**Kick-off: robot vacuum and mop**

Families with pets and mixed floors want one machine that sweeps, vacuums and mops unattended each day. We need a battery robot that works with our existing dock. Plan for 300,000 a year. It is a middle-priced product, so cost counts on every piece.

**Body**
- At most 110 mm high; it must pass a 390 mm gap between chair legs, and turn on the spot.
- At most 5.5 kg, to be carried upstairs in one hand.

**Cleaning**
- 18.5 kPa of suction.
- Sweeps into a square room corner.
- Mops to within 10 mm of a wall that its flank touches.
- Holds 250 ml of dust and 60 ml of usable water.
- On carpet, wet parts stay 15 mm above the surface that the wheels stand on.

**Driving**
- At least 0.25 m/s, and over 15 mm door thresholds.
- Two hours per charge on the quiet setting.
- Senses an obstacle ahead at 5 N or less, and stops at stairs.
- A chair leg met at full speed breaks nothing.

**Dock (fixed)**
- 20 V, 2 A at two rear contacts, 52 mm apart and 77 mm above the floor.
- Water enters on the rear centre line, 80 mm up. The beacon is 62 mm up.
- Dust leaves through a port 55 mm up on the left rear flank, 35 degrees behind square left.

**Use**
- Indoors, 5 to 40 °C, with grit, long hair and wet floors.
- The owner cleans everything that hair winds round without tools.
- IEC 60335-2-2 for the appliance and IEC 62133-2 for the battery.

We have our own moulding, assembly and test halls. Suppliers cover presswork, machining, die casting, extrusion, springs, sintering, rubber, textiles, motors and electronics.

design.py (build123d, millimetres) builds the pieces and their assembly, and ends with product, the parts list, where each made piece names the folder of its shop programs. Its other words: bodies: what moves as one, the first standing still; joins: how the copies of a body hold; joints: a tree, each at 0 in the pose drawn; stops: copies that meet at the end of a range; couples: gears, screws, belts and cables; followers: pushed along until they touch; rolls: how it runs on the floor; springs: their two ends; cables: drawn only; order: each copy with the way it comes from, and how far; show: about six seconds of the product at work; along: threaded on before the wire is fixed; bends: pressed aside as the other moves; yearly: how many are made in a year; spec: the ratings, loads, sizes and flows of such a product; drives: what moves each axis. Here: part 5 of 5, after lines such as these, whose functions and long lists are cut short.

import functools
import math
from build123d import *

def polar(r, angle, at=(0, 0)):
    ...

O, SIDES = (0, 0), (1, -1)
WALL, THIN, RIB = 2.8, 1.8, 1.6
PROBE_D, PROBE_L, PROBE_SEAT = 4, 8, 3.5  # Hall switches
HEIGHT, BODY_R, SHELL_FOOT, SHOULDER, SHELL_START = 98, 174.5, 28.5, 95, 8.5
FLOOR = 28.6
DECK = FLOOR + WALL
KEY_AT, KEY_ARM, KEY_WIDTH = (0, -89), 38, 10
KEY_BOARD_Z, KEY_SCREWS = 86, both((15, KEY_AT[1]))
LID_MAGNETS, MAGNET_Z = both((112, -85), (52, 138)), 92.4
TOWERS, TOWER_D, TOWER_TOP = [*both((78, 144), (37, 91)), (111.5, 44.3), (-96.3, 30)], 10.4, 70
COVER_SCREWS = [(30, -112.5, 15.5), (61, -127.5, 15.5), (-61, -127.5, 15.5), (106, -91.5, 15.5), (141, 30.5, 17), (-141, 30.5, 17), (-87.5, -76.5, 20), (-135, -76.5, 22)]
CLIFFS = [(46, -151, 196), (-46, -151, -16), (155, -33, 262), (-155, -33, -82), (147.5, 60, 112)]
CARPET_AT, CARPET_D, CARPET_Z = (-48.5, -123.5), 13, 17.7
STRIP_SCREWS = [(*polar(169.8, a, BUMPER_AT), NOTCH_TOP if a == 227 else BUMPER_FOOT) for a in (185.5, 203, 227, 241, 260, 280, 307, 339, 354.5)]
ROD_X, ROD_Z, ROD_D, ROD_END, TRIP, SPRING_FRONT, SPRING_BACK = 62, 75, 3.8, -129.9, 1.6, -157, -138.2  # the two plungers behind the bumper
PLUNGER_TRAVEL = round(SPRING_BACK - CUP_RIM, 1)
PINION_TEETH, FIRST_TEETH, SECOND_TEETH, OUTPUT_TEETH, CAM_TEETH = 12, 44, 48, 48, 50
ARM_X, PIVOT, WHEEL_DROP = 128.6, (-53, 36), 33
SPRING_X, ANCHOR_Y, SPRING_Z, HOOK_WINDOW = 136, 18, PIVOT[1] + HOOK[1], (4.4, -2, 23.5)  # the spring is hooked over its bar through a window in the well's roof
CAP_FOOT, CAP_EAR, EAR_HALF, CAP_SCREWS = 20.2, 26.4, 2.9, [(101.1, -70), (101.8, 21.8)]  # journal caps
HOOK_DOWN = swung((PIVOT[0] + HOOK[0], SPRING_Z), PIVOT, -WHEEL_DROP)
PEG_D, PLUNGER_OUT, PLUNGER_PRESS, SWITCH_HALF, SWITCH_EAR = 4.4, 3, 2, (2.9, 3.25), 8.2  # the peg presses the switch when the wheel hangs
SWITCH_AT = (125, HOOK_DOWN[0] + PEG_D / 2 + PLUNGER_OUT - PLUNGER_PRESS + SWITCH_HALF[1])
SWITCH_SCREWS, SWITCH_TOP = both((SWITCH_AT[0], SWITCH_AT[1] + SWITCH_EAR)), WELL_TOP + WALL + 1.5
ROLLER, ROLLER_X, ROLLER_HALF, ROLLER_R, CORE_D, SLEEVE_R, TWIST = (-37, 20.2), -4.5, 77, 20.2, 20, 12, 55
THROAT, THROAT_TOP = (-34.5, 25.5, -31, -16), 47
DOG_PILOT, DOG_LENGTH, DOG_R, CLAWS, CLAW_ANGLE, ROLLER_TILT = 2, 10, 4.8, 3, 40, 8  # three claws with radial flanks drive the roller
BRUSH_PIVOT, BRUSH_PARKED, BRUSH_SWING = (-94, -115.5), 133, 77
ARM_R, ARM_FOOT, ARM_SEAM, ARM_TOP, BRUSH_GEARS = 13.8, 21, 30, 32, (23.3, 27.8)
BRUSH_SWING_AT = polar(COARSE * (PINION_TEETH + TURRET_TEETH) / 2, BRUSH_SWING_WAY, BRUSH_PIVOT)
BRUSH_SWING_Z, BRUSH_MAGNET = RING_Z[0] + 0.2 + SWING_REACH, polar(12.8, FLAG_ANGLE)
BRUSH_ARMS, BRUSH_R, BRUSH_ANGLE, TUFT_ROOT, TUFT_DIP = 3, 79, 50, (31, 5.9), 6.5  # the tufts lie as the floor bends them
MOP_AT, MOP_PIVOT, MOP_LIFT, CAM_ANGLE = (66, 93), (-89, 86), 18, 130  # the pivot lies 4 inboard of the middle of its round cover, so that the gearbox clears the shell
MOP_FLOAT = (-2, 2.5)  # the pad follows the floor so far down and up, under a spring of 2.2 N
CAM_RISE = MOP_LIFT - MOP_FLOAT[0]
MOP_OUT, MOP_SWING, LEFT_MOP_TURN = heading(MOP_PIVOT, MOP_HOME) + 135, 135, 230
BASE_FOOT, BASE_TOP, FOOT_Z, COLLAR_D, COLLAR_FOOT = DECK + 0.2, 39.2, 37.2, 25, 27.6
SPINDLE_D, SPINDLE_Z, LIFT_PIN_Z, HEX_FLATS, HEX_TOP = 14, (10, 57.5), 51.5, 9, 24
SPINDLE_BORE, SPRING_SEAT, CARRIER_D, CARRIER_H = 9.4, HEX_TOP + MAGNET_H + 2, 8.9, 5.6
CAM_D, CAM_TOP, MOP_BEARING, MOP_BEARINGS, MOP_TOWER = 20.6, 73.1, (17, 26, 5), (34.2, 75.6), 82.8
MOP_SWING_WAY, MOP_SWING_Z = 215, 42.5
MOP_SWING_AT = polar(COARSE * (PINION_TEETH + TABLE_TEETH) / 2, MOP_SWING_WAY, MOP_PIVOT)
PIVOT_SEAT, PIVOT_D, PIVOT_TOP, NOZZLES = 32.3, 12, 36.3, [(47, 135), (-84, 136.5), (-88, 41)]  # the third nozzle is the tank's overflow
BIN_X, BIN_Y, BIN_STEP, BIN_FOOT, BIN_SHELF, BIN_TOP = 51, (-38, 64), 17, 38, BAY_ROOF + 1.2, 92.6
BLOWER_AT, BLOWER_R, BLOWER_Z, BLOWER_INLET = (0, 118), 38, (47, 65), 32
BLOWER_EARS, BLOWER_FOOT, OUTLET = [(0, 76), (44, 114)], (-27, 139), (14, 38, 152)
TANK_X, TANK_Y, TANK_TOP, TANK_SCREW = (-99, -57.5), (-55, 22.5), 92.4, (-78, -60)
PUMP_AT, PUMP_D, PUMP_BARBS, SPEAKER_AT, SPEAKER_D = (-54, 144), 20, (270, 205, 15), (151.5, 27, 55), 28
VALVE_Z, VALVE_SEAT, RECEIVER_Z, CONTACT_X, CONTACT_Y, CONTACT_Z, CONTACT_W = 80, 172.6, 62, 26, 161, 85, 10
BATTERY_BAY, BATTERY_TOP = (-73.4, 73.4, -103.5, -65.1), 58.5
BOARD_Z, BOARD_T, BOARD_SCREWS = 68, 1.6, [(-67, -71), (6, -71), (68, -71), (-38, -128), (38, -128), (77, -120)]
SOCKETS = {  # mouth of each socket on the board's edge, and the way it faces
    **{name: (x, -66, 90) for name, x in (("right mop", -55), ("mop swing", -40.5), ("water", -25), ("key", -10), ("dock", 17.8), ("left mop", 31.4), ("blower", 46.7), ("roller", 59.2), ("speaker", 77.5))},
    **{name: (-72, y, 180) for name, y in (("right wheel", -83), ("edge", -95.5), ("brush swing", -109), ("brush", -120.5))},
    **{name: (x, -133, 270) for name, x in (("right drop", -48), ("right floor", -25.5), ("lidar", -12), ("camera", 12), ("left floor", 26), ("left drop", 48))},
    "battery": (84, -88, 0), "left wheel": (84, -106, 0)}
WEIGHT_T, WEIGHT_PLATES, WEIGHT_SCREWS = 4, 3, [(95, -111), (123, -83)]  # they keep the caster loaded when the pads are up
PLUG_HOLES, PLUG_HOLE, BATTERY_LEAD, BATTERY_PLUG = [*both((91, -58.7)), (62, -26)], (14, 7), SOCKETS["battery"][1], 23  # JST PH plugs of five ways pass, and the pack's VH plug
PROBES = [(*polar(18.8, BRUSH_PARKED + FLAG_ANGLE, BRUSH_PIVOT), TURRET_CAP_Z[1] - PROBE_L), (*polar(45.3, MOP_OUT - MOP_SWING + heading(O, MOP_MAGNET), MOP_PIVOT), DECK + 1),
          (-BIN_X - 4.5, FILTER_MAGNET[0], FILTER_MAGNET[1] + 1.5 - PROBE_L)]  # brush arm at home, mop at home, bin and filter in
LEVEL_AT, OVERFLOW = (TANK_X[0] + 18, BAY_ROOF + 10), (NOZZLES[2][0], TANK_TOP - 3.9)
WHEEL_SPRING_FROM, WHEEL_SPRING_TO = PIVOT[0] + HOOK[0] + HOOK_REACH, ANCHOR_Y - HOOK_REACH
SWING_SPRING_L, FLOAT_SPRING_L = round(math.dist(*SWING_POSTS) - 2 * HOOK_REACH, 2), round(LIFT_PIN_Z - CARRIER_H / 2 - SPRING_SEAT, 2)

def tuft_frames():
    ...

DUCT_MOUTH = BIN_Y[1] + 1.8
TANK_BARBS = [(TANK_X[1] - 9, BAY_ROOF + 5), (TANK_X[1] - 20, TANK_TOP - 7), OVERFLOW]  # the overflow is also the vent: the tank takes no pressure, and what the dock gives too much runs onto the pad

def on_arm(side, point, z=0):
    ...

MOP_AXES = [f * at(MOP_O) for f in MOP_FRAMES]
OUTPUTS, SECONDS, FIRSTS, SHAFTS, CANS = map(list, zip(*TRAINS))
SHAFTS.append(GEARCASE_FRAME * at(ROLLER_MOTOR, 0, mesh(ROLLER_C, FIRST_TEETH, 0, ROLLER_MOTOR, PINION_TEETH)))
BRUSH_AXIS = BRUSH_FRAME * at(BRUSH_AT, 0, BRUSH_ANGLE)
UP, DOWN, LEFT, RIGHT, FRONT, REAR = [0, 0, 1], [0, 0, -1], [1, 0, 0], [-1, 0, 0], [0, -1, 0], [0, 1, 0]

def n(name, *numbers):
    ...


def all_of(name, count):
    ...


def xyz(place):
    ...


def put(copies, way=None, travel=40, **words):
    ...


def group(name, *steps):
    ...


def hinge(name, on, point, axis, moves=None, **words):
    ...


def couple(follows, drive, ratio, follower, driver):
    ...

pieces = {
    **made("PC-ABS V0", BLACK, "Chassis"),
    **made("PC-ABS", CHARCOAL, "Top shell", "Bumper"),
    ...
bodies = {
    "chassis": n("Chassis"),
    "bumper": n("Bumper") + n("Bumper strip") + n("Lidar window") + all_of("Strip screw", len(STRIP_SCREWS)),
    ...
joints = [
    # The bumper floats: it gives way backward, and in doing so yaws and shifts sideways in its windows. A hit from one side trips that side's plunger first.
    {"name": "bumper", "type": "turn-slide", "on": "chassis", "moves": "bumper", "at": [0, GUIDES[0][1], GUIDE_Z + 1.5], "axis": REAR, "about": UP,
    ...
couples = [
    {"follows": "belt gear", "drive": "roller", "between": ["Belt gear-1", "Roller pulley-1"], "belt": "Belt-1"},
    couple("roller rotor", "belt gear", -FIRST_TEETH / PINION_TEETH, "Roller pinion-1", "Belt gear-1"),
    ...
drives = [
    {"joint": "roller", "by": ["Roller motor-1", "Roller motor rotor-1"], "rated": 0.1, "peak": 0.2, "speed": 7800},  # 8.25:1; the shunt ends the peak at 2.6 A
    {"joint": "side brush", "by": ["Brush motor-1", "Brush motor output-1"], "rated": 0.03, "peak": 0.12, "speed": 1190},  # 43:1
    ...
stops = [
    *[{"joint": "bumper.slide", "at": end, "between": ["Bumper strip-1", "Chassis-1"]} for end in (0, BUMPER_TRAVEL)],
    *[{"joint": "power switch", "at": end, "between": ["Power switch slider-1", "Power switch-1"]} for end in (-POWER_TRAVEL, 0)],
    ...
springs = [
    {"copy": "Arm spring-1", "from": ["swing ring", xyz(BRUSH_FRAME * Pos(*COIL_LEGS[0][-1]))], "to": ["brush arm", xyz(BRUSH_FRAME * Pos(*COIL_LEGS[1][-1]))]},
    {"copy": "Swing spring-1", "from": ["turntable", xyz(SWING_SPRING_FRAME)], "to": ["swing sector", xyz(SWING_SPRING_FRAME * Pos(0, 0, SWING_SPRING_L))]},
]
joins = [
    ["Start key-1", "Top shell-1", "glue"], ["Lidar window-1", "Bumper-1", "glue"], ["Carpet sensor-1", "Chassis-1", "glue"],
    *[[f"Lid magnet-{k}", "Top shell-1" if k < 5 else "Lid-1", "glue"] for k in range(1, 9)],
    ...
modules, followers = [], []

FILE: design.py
for k, (side, s) in enumerate((("left", 1), ("right", -1)), 1):
    Side, out, back = side.title(), [s, 0, 0], [-s, 0, 0]
    arm, wheel, mop, case, m = f"{side} wheel arm", f"{side} wheel", f"{side} mop", "chassis" if s > 0 else "turntable", k + 2
    before_lift = {f"{mop} float": MOP_FLOAT[0], **({"mop swing": -MOP_SWING} if s < 0 else {})}  # a lifted pad hangs on its pin; the right one is lifted once its Hall switch says that it is home
    one = lambda name, number=k: f"{name}-{number}"
    two = lambda name, number=k: n(name, 2 * number - 1, 2 * number)
    three = lambda name: n(name, 3 * k - 2, 3 * k - 1, 3 * k)
    arm_case, arm_cover, cam, cap, base = f"{Side} wheel arm-1", f"{Side} arm cover-1", f"{Side} cam gear-1", f"{Side} cam cap-1", "Mop base-1" if s > 0 else "Mop turntable-1"
    bodies[arm] = [arm_case, arm_cover, *three("Arm screw"), one("Wheel motor"), *two("Motor screw"), *two("Gear pin"), *two("Bush")]
    bodies[wheel] = [one("Wheel gear"), one("Axle"), one("Wheel hub"), one("Tyre")]
    bodies[f"{side} drop switch"] = [one("Drop switch plunger")]
    bodies[f"{mop} cam"] = [cam, cap, *two("Mop bearing inner")]
    bodies[f"{side} plunger"] = [one("Bumper plunger")]
    bodies[f"{mop} pin"] = [one("Lift pin"), one("Pin carrier")]
    bodies[mop] = [one("Mop spindle"), *two("Mop magnet"), one("Mop disc"), one("Mop rim"), one("Hook and loop ring"), one("Mop cloth"), one("Mop pile")]
    joints += [
        hinge(arm, "chassis", xyz(on_arm(s, O)), RIGHT, range=[0, WHEEL_DROP], lifted=True),
        hinge(wheel, arm, xyz(OUTPUTS[k - 1]), LEFT),
        {"name": f"{side} drop switch", "type": "slide", "on": "chassis", "moves": f"{side} drop switch", "at": [s * SWITCH_AT[0], round(SWITCH_AT[1] - SWITCH_HALF[1], 2), round(HOOK_DOWN[1], 2)], "axis": REAR, "range": [0, PLUNGER_OUT]},
        {"name": f"{side} plunger", "type": "slide", "on": "chassis", "moves": f"{side} plunger", "at": [s * ROD_X, SPRING_BACK, ROD_Z], "axis": REAR, "range": [0, PLUNGER_TRAVEL]},
        hinge(mop, case, xyz(MOP_AXES[k - 1] * Pos(0, 0, BASE_TOP)), UP, f"{mop} cam"),
        # Driven backward, the cam turns round the spindle, which its brake holds back, and the pin climbs the helix.
        {"name": f"{mop} lift", "type": "screw", "on": f"{mop} cam", "moves": f"{mop} pin", "at": xyz(MOP_AXES[k - 1] * Pos(0, 0, LIFT_PIN_Z)), "axis": UP, "pitch": s * CAM_RISE * 360 / CAM_ANGLE, "range": sorted([0, s * CAM_ANGLE]),
         "holds_by": [two("Brake shoe")[0], one("Mop spindle")], "after": before_lift, "lifted": True},
        {"name": f"{mop} float", "type": "slide", "on": f"{mop} pin", "moves": mop, "at": xyz(MOP_AXES[k - 1] * Pos(0, 0, LIFT_PIN_Z)), "axis": UP, "range": list(MOP_FLOAT), "holds_by": "load", "lifted": True},  # the pad rides on the floor
    ]
    for name, on, number, axis, output, count, motor in ((wheel, arm, k, LEFT, one("Wheel gear"), OUTPUT_TEETH, "Wheel motor"), (mop, case, m, UP, cam, CAM_TEETH, "Mop motor")):
        bodies[f"{name} second gear"], bodies[f"{name} first gear"] = n("Second gear", number), n("First gear", number)
        bodies[f"{name} rotor"] = [one(f"{motor} rotor"), one("Motor pinion", number)]
        joints += [hinge(f"{name} {part}", on, xyz(places[number - 1] * Pos(0, 0, 5)), axis) for part, places in (("second gear", SECONDS), ("first gear", FIRSTS), ("rotor", SHAFTS))]
        couples += [
            couple(f"{name} second gear", name, -count / PINION_TEETH, one("Second gear", number), output),
            couple(f"{name} first gear", f"{name} second gear", -SECOND_TEETH / PINION_TEETH, one("First gear", number), one("Second gear", number)),
            couple(f"{name} rotor", f"{name} first gear", -FIRST_TEETH / PINION_TEETH, one("Motor pinion", number), one("First gear", number)),
        ]
        joins.append([one("Motor pinion", number), one(f"{motor} rotor"), "press"])
    drives += [
        {"joint": wheel, "by": [one("Wheel motor"), one("Wheel motor rotor")], "rated": 0.3, "peak": 0.75, "speed": 480},  # 58.7:1
        {"joint": mop, "by": [one("Mop motor"), one("Mop motor rotor")], "rated": 0.25, "peak": 0.7, "speed": 1080},  # 61.1:1
    ]
    stops += [{"joint": arm, "at": end, "between": [arm_case, "Chassis-1"]} for end in (0, WHEEL_DROP)]
    stops += [{"joint": f"{mop} lift", "at": end, "between": [one("Lift pin"), cam]} for end in (0, s * CAM_ANGLE)]
    stops += [{"joint": f"{mop} float", "at": end, "between": [one("Mop spindle"), one("Lift pin")]} for end in MOP_FLOAT]
    stops += [{"joint": f"{side} plunger", "at": end, "between": [one("Bumper plunger"), other]} for end, other in ((0, "Bumper-1"), (PLUNGER_TRAVEL, "Top shell-1"))]
    followers += [{"joint": f"{side} drop switch", "between": [one("Drop switch plunger"), arm_case], "toward": -1}, {"joint": f"{side} plunger", "between": [one("Bumper plunger"), "Bumper-1"], "toward": -1}]
    springs += [
        {"copy": one("Wheel spring"), "from": [arm, [s * SPRING_X, WHEEL_SPRING_FROM, SPRING_Z]], "to": ["chassis", [s * SPRING_X, WHEEL_SPRING_TO, SPRING_Z]]},
        {"copy": one("Bumper spring"), "from": [f"{side} plunger", [s * ROD_X, SPRING_FRONT, ROD_Z]], "to": ["chassis", [s * ROD_X, SPRING_BACK, ROD_Z]]},
        {"copy": one("Float spring"), "from": [mop, xyz(MOP_AXES[k - 1] * Pos(0, 0, SPRING_SEAT))], "to": [f"{mop} pin", xyz(MOP_AXES[k - 1] * Pos(0, 0, SPRING_SEAT + FLOAT_SPRING_L))]},
    ]
    joins += [
        *[[pin, arm_case, "press"] for pin in two("Gear pin")], [two("Bush")[0], arm_case, "press"], [two("Bush")[1], arm_cover, "press"],
        [one("Axle"), one("Wheel gear"), "press"], [one("Axle"), one("Wheel hub"), "press"], [one("Tyre"), one("Wheel hub"), "overmould"],
        [one("Drive pinion"), one("Swing motor output"), "press"], [one("Light barrier"), "Main board-1", "solder"],
        *[[pin, base, "press"] for pin in two("Mop gear pin")], [two("Mop bearing outer")[0], base, "press"], [two("Mop bearing outer")[1], one("Mop housing"), "press"],
        [two("Mop bearing inner")[0], cam, "press"], [two("Mop bearing inner")[1], cap, "press"], [cap, cam, "weld"], [one("Lift sensor"), one("Mop housing"), "glue"],
        [one("Spindle seal"), base, "press"], [one("Lift pin"), one("Pin carrier"), "press"], [two("Mop magnet")[0], one("Mop spindle"), "press"], [two("Mop magnet")[1], one("Mop disc"), "glue"], [*two("Mop magnet"), "magnet"],
        [one("Mop rim"), one("Mop disc"), "overmould"], [one("Hook and loop ring"), one("Mop disc"), "glue"], [one("Hook and loop ring"), one("Mop cloth"), "sew"], [one("Mop pile"), one("Mop cloth"), "sew"],
    ]
    modules += [
        group(f"{wheel} shaft", put(one("Wheel gear")), put(one("Axle"), back)),
        group(f"{wheel} cover", put(arm_cover), put(two("Bush")[1], back)),
        group(f"{wheel} tyre", put(one("Wheel hub")), put(one("Tyre"), back)),
        group(wheel, put(arm_case), put(two("Bush")[0], out), put([one("Wheel motor"), one("Wheel motor rotor")], back, 50), put(two("Motor screw"), out), put(one("Motor pinion"), out), put(two("Gear pin"), out),
              put(f"@{wheel} shaft", out), put(one("First gear"), out), put(one("Second gear"), out), put(one("Wheel spring"), out), put(f"@{wheel} cover", out), put(three("Arm screw"), out), put(f"@{wheel} tyre", back)),
        group(f"{mop} spindle", put(one("Mop spindle")), put(two("Mop magnet")[0], DOWN), put(one("Float spring"), UP), put(one("Pin carrier"), UP), put(one("Lift pin"), [*polar(1, MOP_AXES[k - 1].orientation.Z), 0])),
        group(f"{mop} brake", put(two("Brake shoe")), put(one("Garter spring"), in_place="wound")),
        group(f"{mop} housing", put(one("Mop housing")), put([two("Mop bearing inner")[1], two("Mop bearing outer")[1]], DOWN, 50), put([one("Mop motor"), one("Mop motor rotor")], UP, 50),
              put(two("Motor screw", m), DOWN), put(one("Motor pinion", m), DOWN), put(one("Lift sensor"), UP)),
        group(f"{mop} drive", put(base), put(one("Spindle seal"), UP), put(f"@{mop} brake", UP), put([two("Mop bearing inner")[0], two("Mop bearing outer")[0]], UP), put(two("Mop gear pin"), UP), put(one("Second gear", m), UP), put(one("First gear", m), UP),
              put(cam, UP), put(f"@{mop} spindle", UP, 70), put(cap, UP), put(f"@{mop} housing", UP, 50), put(three("Mop screw"), UP, 50)),
        group(f"{mop} cloth", put(one("Mop cloth")), put(one("Mop pile"), DOWN), put(one("Hook and loop ring"), UP)),
        group(f"{mop} pad", put(one("Mop disc")), put(one("Mop rim"), UP), put(two("Mop magnet")[1], UP), put(f"@{mop} cloth", DOWN)),
        group(f"swing motor {k}", put([one("Swing motor"), one("Swing motor output")]), put(one("Drive pinion"), DOWN)),
    ]

order = [
    *modules,
    group("roller", put("Roller core-1"), put("Roller sleeve-1", RIGHT, 170), put("Roller vane-1", REAR), put("Roller vane-2", FRONT), put("Bristle row-1", UP), put("Bristle row-2", DOWN),
          put(["Idle bearing inner-1", "Idle bearing outer-1"], RIGHT), put("Hair seal-1", RIGHT), put("Roller cap-1", RIGHT)),
    group("roller drive", put("Roller gearcase-1"), put(["Drive bearing inner-1", "Drive bearing outer-1"], LEFT), put(["Roller motor-1", "Roller motor rotor-1"], RIGHT), put(n("Roller motor screw", 1, 2), LEFT),
          put("Roller pinion-1", LEFT), put("Belt gear pin-1", LEFT), put("Belt gear-1", LEFT), put("Roller pulley-1", LEFT), put("Belt-1", LEFT), put("Roller gear cover-1", LEFT), put(all_of("Gearcase screw", 3), LEFT)),
    group("guard", put("Roller guard-1"), put(all_of("Felt pad", 3) + n("Felt strip", 1, 2), DOWN), put("Guard lip-1", UP)),
    group("roller module", put("Roller housing-1"), put("Hair seal-2", path=[[-5, 0, 0], [0, 0, -40]]), put("@roller drive", LEFT, 60), put("Housing screw-1", path=[[-12, 0, 0], [0, -40, 0]]), put("Housing screw-2", path=[[-12, 0, 0], [0, 40, 0]])),
    group("turret", put("Brush turret-1"), put(["Brush motor-1", "Brush motor output-1"], UP), put(n("Brush motor screw", 1, 2), DOWN), put("Drive pinion-3", DOWN)),
    group("brush arm", put("Brush arm-1"), put("Idler pin-1", UP), put("Brush idler-1", UP), put("Brush gear-1", UP), put("@turret", UP)),
    group("turret cap", put("Turret cap-1"), put("Home magnet-1", UP)),
    group("side brush", put("Brush hub-1"), put("Side brush-1", DOWN), *[put(f"Tuft-{k}", list((BRUSH_AXIS * f).z_axis.direction)) for k, f in enumerate(tuft_frames(), 1)]),
    group("caster", put("Caster fork-1"), put("Caster stem-1", DOWN), put("Caster roller-1", DOWN), put("Caster pin-1", LEFT)),
    group("blower", put(["Blower-1", "Blower impeller-1"]), put(n("Blower grommet", 1, 2), UP), put(n("Grommet sleeve", 1, 2), UP), put("Exhaust duct-1", REAR), put("Silencer-1", REAR), put("Blower gasket-1", UP)),
    group("inlet duct", put("Inlet duct-1"), put("Filter gasket-1", FRONT)),
    group("emptying duct", put("Emptying duct-1"), put("Emptying gasket-1", RIGHT)),
    group("tank", put("Water tank-1"), put("Tank lid-1", REAR), put("Level sensor-1", REAR)),
    group("key board", put("Key board-1"), put("Touch spring-1", UP), put(["Power switch-1", "Power switch slider-1"], UP)),
    *[group(f"cliff sensor {k}", put(f"Cliff window-{k}"), put(f"Cliff sensor-{k}", UP)) for k in range(1, 6)],
    group("board", put("Main board-1"), put(n("Light barrier", 1, 2), UP), put("Processor-1", UP), put("Heat sink-1", UP)),
    group("shell", put("Top shell-1"), put(all_of("Lid magnet", 4), UP), put("Start key-1", UP), put("@key board", DOWN), put(n("Key board screw", 1, 2), DOWN), put(n("Charging contact", 1, 2), DOWN, 70),
          put(n("Contact screw", 1, 2), DOWN, 70), put("Refill valve-1", REAR), put("Dock receiver-1", path=[[0, -8, 0], [0, 0, -70]]), put(["Camera-1", "Camera glass-1"], DOWN), put(n("Camera screw", 1, 2), DOWN)),
    group("bumper", put("Bumper-1"), put("Lidar window-1", REAR, 190)),
    group("bottom cover", put("Bottom cover-1"), put("Battery cushion-2", UP)),
    group("filter", put("Filter-1"), put("Filter seal-1", REAR), put("Filter magnet-1", RIGHT)),
    group("bin lid", put("Bin lid-1"), put("Bin seal-1", DOWN)),
    group("bin", put("Dust bin-1"), put("Bin flap-1", LEFT), put("@filter", UP, 50), put("@bin lid", UP)),
    group("lid", put("Lid-1"), put(n("Lid magnet", 5, 6, 7, 8), DOWN)),
    put("Chassis-1"), put(all_of("Hall switch", len(PROBES)), UP, 60), put("Battery cushion-1", DOWN, 60),
    put("@left mop drive", UP, 70), put(n("Mop base screw", 1, 2), UP, 60),
    put("Swing sector-1", UP, 70), put("@right mop drive", UP, 70), put("Pivot washer-1", DOWN), put("Pivot screw-1", DOWN), put("Home magnet-2", UP, 70),
    put("Swing spring-1", UP), put(n("Anchor washer", 1, 2), UP), put(n("Anchor screw", 1, 2), UP),
    put("@swing motor 2", UP, 60), put(n("Swing motor screw", 3, 4), UP, 60),
    put("@blower", UP, 60), put(n("Blower screw", 1, 2), UP, 60), put("Blower foot screw-1", DOWN), put("@inlet duct", UP, 50), put(n("Duct screw", 1, 2), UP),
    put("@emptying duct", UP, 60), put(n("Emptying duct screw", 1, 2), UP, 60),
    put("@tank", UP), put("Tank screw-1", UP), put("Pump cradle-1", UP, 70), put("Pump-1", UP, 70), put("Speaker-1", UP),
    *[put(f"@cliff sensor {k}", UP, 80) for k in range(1, 6)], put(all_of("Cliff screw", 5), UP, 80), put("Carpet sensor-1", DOWN),
    put("@caster", DOWN), put("Caster clip-1", path=[[-8, 0, 0], [0, 0, 60]]),
    put("Bellows-1", UP, 60),
    *[put([f"Drop switch-{k}", f"Drop switch plunger-{k}"], UP) for k in (1, 2)], put(n("Switch screw", 1, 2), UP),
    # With the chassis on its back, the three modules are laid into their notches and the journal caps screwed over them.
    # Each wheel spring comes with its module, and is drawn over its bar through the window in the well's roof.
    put("@roller module", DOWN, 60), put("@left wheel", DOWN, 80), put("@right wheel", DOWN, 80),
    put(["Left journal cap-1", "Right journal cap-1"], DOWN), put(all_of("Journal cap screw", 2 * len(CAP_SCREWS)), DOWN),
    put("@brush arm", DOWN, 80), put("Swing ring-1", UP, 50), put("Arm spring-1", UP, 50), put("@turret cap", UP, 50), put("@swing motor 1", UP, 70), put(n("Swing motor screw", 1, 2), UP, 70),
    *[put(c, UP, 70) for c in all_of("Counterweight", WEIGHT_PLATES)], put(n("Weight screw", 1, 2), UP, 70),
    put(["Lidar-1", "Lidar head-1"], UP, 60), put(n("Lidar screw", 1, 2), UP, 60), put(["Edge sensor-1", "Edge sensor glass-1"], UP, 60), put("Edge sensor screw-1", UP, 60),
    put("@board", UP), put(all_of("Board screw", len(BOARD_SCREWS)), UP),
    # Camera, key board, dock leads and refill hose are plugged in while the shell is held 80 mm up; their loops then fold in under the roof.
    put("@shell", UP, 80), put(all_of("Shell screw", len(TOWERS)), DOWN, 80), put(n("Roof screw", 1, 2), UP),
    put(n("Bumper spring", 1, 2), FRONT), put(n("Bumper plunger", 1, 2), FRONT), put("@bumper", FRONT, 190), put("Bumper strip-1", DOWN), put(all_of("Strip screw", len(STRIP_SCREWS)), DOWN),
    put("Battery-1", DOWN, 70), put("@bottom cover", DOWN, 50), put(all_of("Cover screw", len(COVER_SCREWS)), DOWN),
    # What follows comes off again by hand. The roller goes onto its dog aslant, and is swung up into the saddle.
    put("@roller", path=[[-11, 0, -1.55], [0, 0, -50]], turn={"at": [ROLLER_X + ROLLER_HALF - DOG_PILOT / 2, *ROLLER], "axis": FRONT, "angle": ROLLER_TILT}),
    put("@guard", DOWN), put("@side brush", DOWN), put("@left mop pad", DOWN), put("@right mop pad", DOWN), put("@bin", UP, 70), put("@lid", UP),
]


def lead(d, finish, *stations):
    """A cable or tube through points; a body's name says what carries the points after it."""
    through, body = [], "chassis"
    for station in stations:
        if isinstance(station, str):
            body = station
        else:
            through.append([body, [round(v, 1) for v in station]])
    return {"d": d, "finish": finish, "through": through}


def pair(d, finish, *stations):
    """Supply and return side by side along one way."""
    way = [Vector(s) for s in stations if not isinstance(s, str)]
    side, sides = (way[1] - way[0]).cross(Vector(UP)), []
    for before, after in zip(way[:1] + way, way[1:] + way[-1:]):
        along = (after - before).normalized()
        side = (side - along * side.dot(along)).normalized()
        sides.append(side * d * 0.55)
    strands = [iter([point + side * s for point, side in zip(way, sides)]) for s in SIDES]
    return [lead(d, colour, *[s if isinstance(s, str) else next(strand) for s in stations]) for colour, strand in zip((finish, DARK), strands)]


def plug(socket, aside=0, up=0):
    """The mouth of a socket on the main board, and the back of its plug."""
    x, y, way = SOCKETS[socket]
    return [(*polar(out, way, polar(aside, way + 90, (x, y))), BOARD_Z + BOARD_T + 2.6 + up) for out in (0, 3)]


def run(x, z, *ys):
    return [(x, y, z) for y in ys]


def hairpin(z):
    """The service loop of the dock's leads, over the left wheel well."""
    return [(x, y, z) for x, y in ((70, 19), (84, 22), (122, 19), (132, 27), (122, 35), (84, 36), (68, 42))]


RED, DARK, GREY, YELLOW, HOSE = "#b3261e plastic", "#202022 plastic", "#8b8d92 plastic", "#d7b21c plastic", "#e6e6e0 plastic"

# Supply and drives. References are those of the main board; currents are rated / peak.
#   BAT    14.4 V, 11 / 15 A from the pack (own fuse, protection and thermistor), socket "battery"
#   VBAT   BAT behind the load switch Q4, which the power switch turns on through socket "key"; with it off all drives are dead, off the dock all rails, and the pack gives under 20 uA
#   DOCK   20 V, 2 A from the two contacts, socket "dock"; U3 charges the pack at 1.8 A to 16.7 V, between 0 and 40 C and for 6.6 hours at most, when the controller lets it
#   +5V    1.6 A from U1: processor, lidar, camera, edge sensor, carpet sensor, pump, amplifier
#   +3V3   0.2 A from U2: controller, inertial unit, encoders, cliff, lift, level and dock sensors, Hall switches, light barriers, key
#   Wheel motors     0.3 / 1.2 A, bridges U11, U12; sockets "left wheel", "right wheel", with the encoder; drop switches on "left drop", "right drop"
#   Mop motors       0.5 / 1.8 A, bridges U13, U14 with shunts, by which the controller sees a jam; sockets "left mop", "right mop", with the lift sensor
#   Swing motors     0.1 / 0.4 A, bridges U15, U16; sockets "brush swing", "mop swing", with the encoder and the Hall switch at home
#   Roller motor     1.4 / 2.6 A, Q1 with a shunt; brush motor 0.1 / 0.5 A, Q2 with a shunt and a resettable fuse
#   Pump             0.2 A, Q3; socket "water", with the level sensor and the Hall switch for bin and filter, without which nothing starts
#   Blower           7 A, driver of its own; socket "blower" with speed demand and speed signal
#   Cliff and carpet sensors: sockets "left floor", "right floor". Lidar, camera and speaker go to the processor.
#   The power switch cuts all drives. Key, drop switches, cliff sensors and watchdog stop them: in reset, every gate and bridge input is pulled low.
cables = [
    # The pack is drawn out downward on the 60 mm of slack in its lead, and unplugged there.
    *pair(2, RED, *plug("battery", up=2), *[(x, BATTERY_LEAD, z) for x, z in [(94, 72.5), (103, 68.8), *[polar(7, a, (113, 60.4)) for a in range(90, -91, -30)], (104, 53.4), (84, 53.4)]], (BATTERY_BAY[1] - 1.7, BATTERY_LEAD, 53.4)),
    *pair(2, RED, *plug("blower", up=2), (56, -47, 74), *run(59, 73, -30, 30, 50), (55, 66, 62), (47, 73, 49), (33, 79, 42), (27, 92, 42), (17, 104, 42)),
    *pair(1.2, RED, *plug("left wheel"), (97, -101, 75), (104, -84, 77), (97, -65, 72), (95, -59, 64), (95.5, -58.3, 57), (97.5, -56, 50), "left wheel arm", (99, -53, 41)),
    *pair(1.2, RED, *plug("right wheel"), (-87, -79, 74), (-93, -68, 73), (-94, -59.5, 65), (-94.5, -58.5, 56), (-97, -56, 48), "right wheel arm", (-99, -53, 41)),
    *[core for side, s in (("left", 1), ("right", -1)) for core in pair(0.9, YELLOW, *plug(f"{side} drop"), (s * 48, -140, 76), (s * 48.5, -138, 83), (s * 53, -128, 87), (s * 68, -108, 87), (s * 85, -85, 84),
                                                                        (s * 112, -74, 81), (s * 127, -62, 80), (s * 126, -44, 81), (s * SWITCH_AT[0], SWITCH_AT[1], SWITCH_TOP))],
    *pair(1.2, RED, *plug("left mop", -2), (42, -50, 79), (57, -41, 81), *run(63, 81, -25, 30, 60), (84, 82, 85), (86, 102, 87), (78, 116, 87), (74, 123, 83.8)),
    *pair(0.9, GREY, *plug("left mop", 2), (40, -48, 83), (55, -39, 85), *run(60, 85, -25, 30, 60), (63, 78, 86), (65.5, 88, MOP_TOWER + 1.5)),
    *pair(1.2, RED, *plug("right mop", -1), *run(-55.5, 76, -48, 0, 25), (-62, 40, 78), (-82, 47, 84.5), (-101, 58, 88), (-108, 73, 88.2), (-100, 83, 88.2), "turntable", (*MOP_PIVOT, 88.2), (-81, 93, 83.8)),
    *pair(0.9, GREY, *plug("right mop", 2), *run(-55.5, 79.5, -46, 0, 25), (-64, 38, 80.5), (-84, 45, 81), (-100, 60, 84.5), "turntable", (-99, 79, 86.5), (-104.5, 88, 86), (-108.3, 93.7, MOP_TOWER + 1.5)),
    *pair(1.2, RED, *plug("mop swing", -2), (-44, -57, 72), (-51, -50.5, 72), *run(-55.2, 72.5, -40, -25, 0, 22), (-62, 34, 73), (-85, 37.5, 74), (-110, 46, 79), (-121, 53, 77), (*MOP_SWING_AT, MOP_SWING_Z + 29)),
    *pair(0.9, GREY, *plug("mop swing", 3), (-47, -56, 76), (-53, -49, 81), *run(-55.5, 83, -38, 0, 22), (-61, 35, 79), (-71, 41, 70), (*PROBES[1][:2], 55), (*PROBES[1][:2], PROBES[1][2] + PROBE_L)),
    *pair(0.9, GREY, *plug("water", 4), (-36, -55, 77), (-50, -47, 85), *run(-55.5, 86, -36, 0, 25), (-56.5, 43, 82), (-56, 52.5, 71), (*PROBES[2][:2], PROBES[2][2] + PROBE_L)),
    *pair(1, RED, *plug("water", -2), (-36, -52, 68), (-50, -46, 68.5), *run(-55.5, 69, -32, 0, 40), (-55, 62, 71), (-48, 85, 73), (-45, 105, 71), (-42, 122, 57), (-48, 136, 52)),
    *pair(0.9, GREY, *plug("water", 2), (-38, -55, 66), (-50, -49, 65.5), *run(-55.5, 66, -34, 0, 20), (-60, 33, 69), (-73, 35, 69), (LEVEL_AT[0], TANK_Y[1] + THIN + 3, LEVEL_AT[1])),
    *pair(1.2, RED, *plug("roller"), (64, -48, 69), (63, -34, 65), (62, -26, 57), (56, -22, 50), "roller float", (42, -21.5, 47.5), (31, -18, 46), (27, -10.5, 42), (32, -4.5, 39), (40, -3.5, 38.5)),
    *pair(1, RED, *plug("brush"), (-80, -119, 74), (-84, -118, 78.5), (-89, -116.7, 80.3), (-93, -115.7, 78), "brush arm", (*BRUSH_PIVOT, ARM_TOP + 42)),
    *pair(1.2, RED, *plug("brush swing", -2), (-79.5, -106, 76), (-81, -104, 84), (-85.5, -101.5, 88), (-89.5, -99, 87), (*BRUSH_SWING_AT, BRUSH_SWING_Z + 29)),
    *pair(0.9, GREY, *plug("brush swing", 3), (-79.5, -114, 71), (-81.5, -120, 68.5), (-83.5, -128, 68), (-86, -132, 65), (*PROBES[0][:2], PROBES[0][2] + PROBE_L)),
    *pair(1, YELLOW, *plug("speaker"), (82, -46, 74), (102, -20, 78.5), (133, 12, 78.5), (150, 24, 77), (SPEAKER_AT[0] + 4, SPEAKER_AT[1], SPEAKER_AT[2] + SPEAKER_D / 2)),
    *pair(1.2, GREY, *plug("edge"), (-80, -93.5, 74), (-88, -87.5, 79), (-110, -84, 83), (-135, -66, 84), (-149, -46, 78), (-154, -36, 63)),
    *pair(1, GREY, *plug("lidar"), (-12.5, -141, 70), (-14, -142.5, 65), (-17, -137, 60.5), (-21, -122, 60), (-22, -112, 56), (-21, -109.5, 48), (-18.5, -114, 43), (-15, -120.3, 42.5)),
    # The leads and the hose of the top shell have service loops of 100 mm and more.
    *pair(1.2, GREY, *plug("camera"), (10, -140.5, 75), (6, -141, 81), (0, -137, 86), (-14, -131, 87), (-22, -123, 87), (-14, -116, 87), (6, -116, 87), (18, -122, 87), (20, -132, 86), (19.5, -138.5, 80), (19.5, -140.5, 71), (19.5, -146, 66)),
    *pair(1, GREY, *plug("key"), (-10.5, -57, 75), (-15, -51, 82), (-28, -46, 87), (-43, -48, 88), (-49, -55, 88), (-42, -60, 86), (-24, -59, 86), (-13, -63, 86), (-10, -70, 88), (-10, KEY_AT[1] + 12, KEY_BOARD_Z + BOARD_T + 1.5)),
    *[core for side, s in (("left", 1), ("right", -1)) for core in pair(0.9, YELLOW, *plug(f"{side} floor", -s * 3), (s * 27, -142.5, 69), (s * 38, -142, 63), (s * 50, -134, 57), (s * 54, -129, 47), (s * 51, -139, 39), (s * CLIFFS[0][0], CLIFFS[0][1], DECK + 1.2))],
    *pair(0.9, YELLOW, *plug("left floor"), (30, -141, 71), (40, -141.5, 67), (70, -137, 64), (105, -112, 66), (130, -80, 76), (144, -58, 78), (153, -44, 64), (*CLIFFS[2][:2], DECK + 1.2)),
    *pair(0.9, YELLOW, *plug("left floor", 3)[:1], (30, -137, 72.2), (34.5, -140, 71.5), (42, -139.5, 69), (72, -135.5, 66), (105, -108, 69), (127, -80, 79), (141, -55, 81), (151, -25, 78), (156, 10, 81), (157.5, 38, 73), (153, 54, 48), (*CLIFFS[4][:2], DECK + 1.2)),
    *pair(0.9, YELLOW, *plug("right floor"), (-30, -141, 71), (-40, -141.5, 67), (-70, -138, 64), (-103, -126, 64), (-128, -89, 72), (-145, -71, 68), (-151.5, -59, 58), (-155, -54.5, 43), (-157, -48.5, 34.4), (-156, -44.5, 34), (-CLIFFS[2][0], -41, DECK + 1.2)),
    *pair(0.9, YELLOW, *plug("right floor", -3)[:1], (-30, -137, 72.2), (-34.5, -140, 71.5), (-41, -138.5, 68), (-47, -133, 61), (-48, -125, 52), (*CARPET_AT, 40), (*CARPET_AT, FLOOR)),
    lead(1.8, RED, *plug("dock", -3), (26, -55, 71), (42, -49, 68), (60, -44, 69.5), *run(66, 80, -25, 6), *hairpin(81), (60, 57, 79), (48, 85, 83), (44, 112, 85), (36, 138, 84), (25.2, 155.2, CONTACT_Z - 0.6)),
    lead(1.8, DARK, *plug("dock"), (28, -50, 82), (52, -44, 87), *run(58, 88, -25, 6), *hairpin(87), (56, 60, 87.5), (45, 85, 87), (43.5, 100, 87), (38, 118, 88), (28, 142, 88), (0, 149, 87), (-18, 151, 85), (-25.2, 155.2, CONTACT_Z - 0.6)),
    *pair(0.9, GREY, *plug("dock", 3), (24, -47, 76), (48, -43, 77), *run(57, 77, -28, 6), *hairpin(78), (56, 60, 77), (45, 85, 77), (39, 112, 78), (30, 143, 78), (10, 157, 77), (1, 158, 69), (0, BODY_R - 8.4, RECEIVER_Z)),
    # Water: refill valve to tank, overflow to the outlet over the right pad, tank to pump, pump to the two outlets over the pads
    lead(4, HOSE, (0, 159, VALVE_Z), (-1.2, 154.5, VALVE_Z), (-7, 148.5, VALVE_Z), (-19, 146, 79), (-32, 139, 78), *[(*polar(14, 315 - 45 * k, LID_MAGNETS[3]), 77 + k) for k in range(8)],
         (-40, 122, 85), (-45, 106, 85), (-47, 92, 85), (-53, 70, 85), (-66, 53, 85.4), (-75, 42, 85.4), *run(*TANK_BARBS[1], 33, TANK_Y[1] + 8)),
    lead(4, HOSE, *[(OVERFLOW[0], y, z) for y, z in ((TANK_Y[1] + 8, OVERFLOW[1]), (35, 88), (42.5, 82), (44.5, 72), (42, 55), (NOZZLES[2][1], 45), (NOZZLES[2][1], DECK + 6))]),
    lead(4, HOSE, *run(*TANK_BARBS[0], TANK_Y[1] + 8, 33), (-64.5, 43, 63.4), (-58, 58, 63), (-50, 77, 63), (-47, 95, 64), (-52, 115, 65), (*polar(17.5, PUMP_BARBS[0], PUMP_AT), DECK + 34)),
    lead(4, HOSE, (*polar(17.5, PUMP_BARBS[1], PUMP_AT), DECK + 34), (-77.5, 134.5, 61), (-83, 134.6, 51), (*NOZZLES[1], DECK + 6)),
    lead(4, HOSE, (*polar(17.5, PUMP_BARBS[2], PUMP_AT), DECK + 34), (-24, 150, 67.5), (0, 152, 71), (26, 151, 72.5), (42, 144, 67), (47, 136, 52), (*NOZZLES[0], DECK + 6)),
]

product = {
    "name": "Robot vacuum and mop",
    "yearly": 300000,
    "pieces": pieces,
    "bodies": bodies,
    "joins": joins,
    "joints": joints,
    "couples": couples,
    "drives": drives,
    "stops": stops,
    "followers": followers,
    "springs": springs,
    "bends": [["Bellows-1", "Roller housing-1"], *[[c, other] for c in all_of("Tuft", BRUSH_ARMS) for other in ("Felt strip-1", "Guard lip-1")]],
    "rolls": {"along": FRONT, "wheels": [["left wheel", "Tyre-1"], ["right wheel", "Tyre-2"], ["caster roller", "Caster roller-1"]]},
    "cables": cables,
    "order": order,
    "show": [
        {"move": {"roll": 160, "roller": 1440, "side brush": 720, "left mop": 540, "right mop": -540, "lidar": 1080, "blower": 2160}, "seconds": 1.6, "steady": True},
        {"move": {"roll": 300, "roller": 2880, "side brush": 1440, "left mop": 1080, "right mop": -1080, "lidar": 2160, "blower": 4320, "brush arm": BRUSH_SWING}, "seconds": 1.4, "steady": True},
        {"move": {"roll": 420, "roller": 4320, "side brush": 2160, "left mop": 1620, "right mop": -1620, "lidar": 3240, "blower": 6480, "brush arm": 0, "mop swing": -MOP_SWING}, "seconds": 1.6, "steady": True},
        {"move": {"left mop": 1620 - CAM_ANGLE, "right mop": CAM_ANGLE - 1620, "left mop lift": CAM_ANGLE, "right mop lift": -CAM_ANGLE, "left mop float": MOP_FLOAT[0], "right mop float": MOP_FLOAT[0], "lidar": 3960}, "seconds": 1},
        {"move": {"roll": 500, "roller": 5040, "side brush": 2520, "lidar": 4680, "blower": 7920}, "seconds": 0.8, "steady": True},
    ],
    "spec": {"size": [351, 353, 98], "grams": 4600, "volts": 14.4, "flows": [
        {"of": "air", "bar": 0.185, "in": [ROLLER_X, sum(THROAT[2:]) / 2, THROAT_TOP], "out": [0, BIN_STEP + 20, 70], "bore": 12},
        {"of": "air", "bar": 0.185, "in": [0, DUCT_MOUTH + 3, 75], "out": [sum(OUTLET[:2]) / 2, OUTLET[2], sum(BLOWER_Z) / 2], "bore": 6}]},  # 6 is the gap between the impeller's blades; the passage has 380 mm2 at least
}
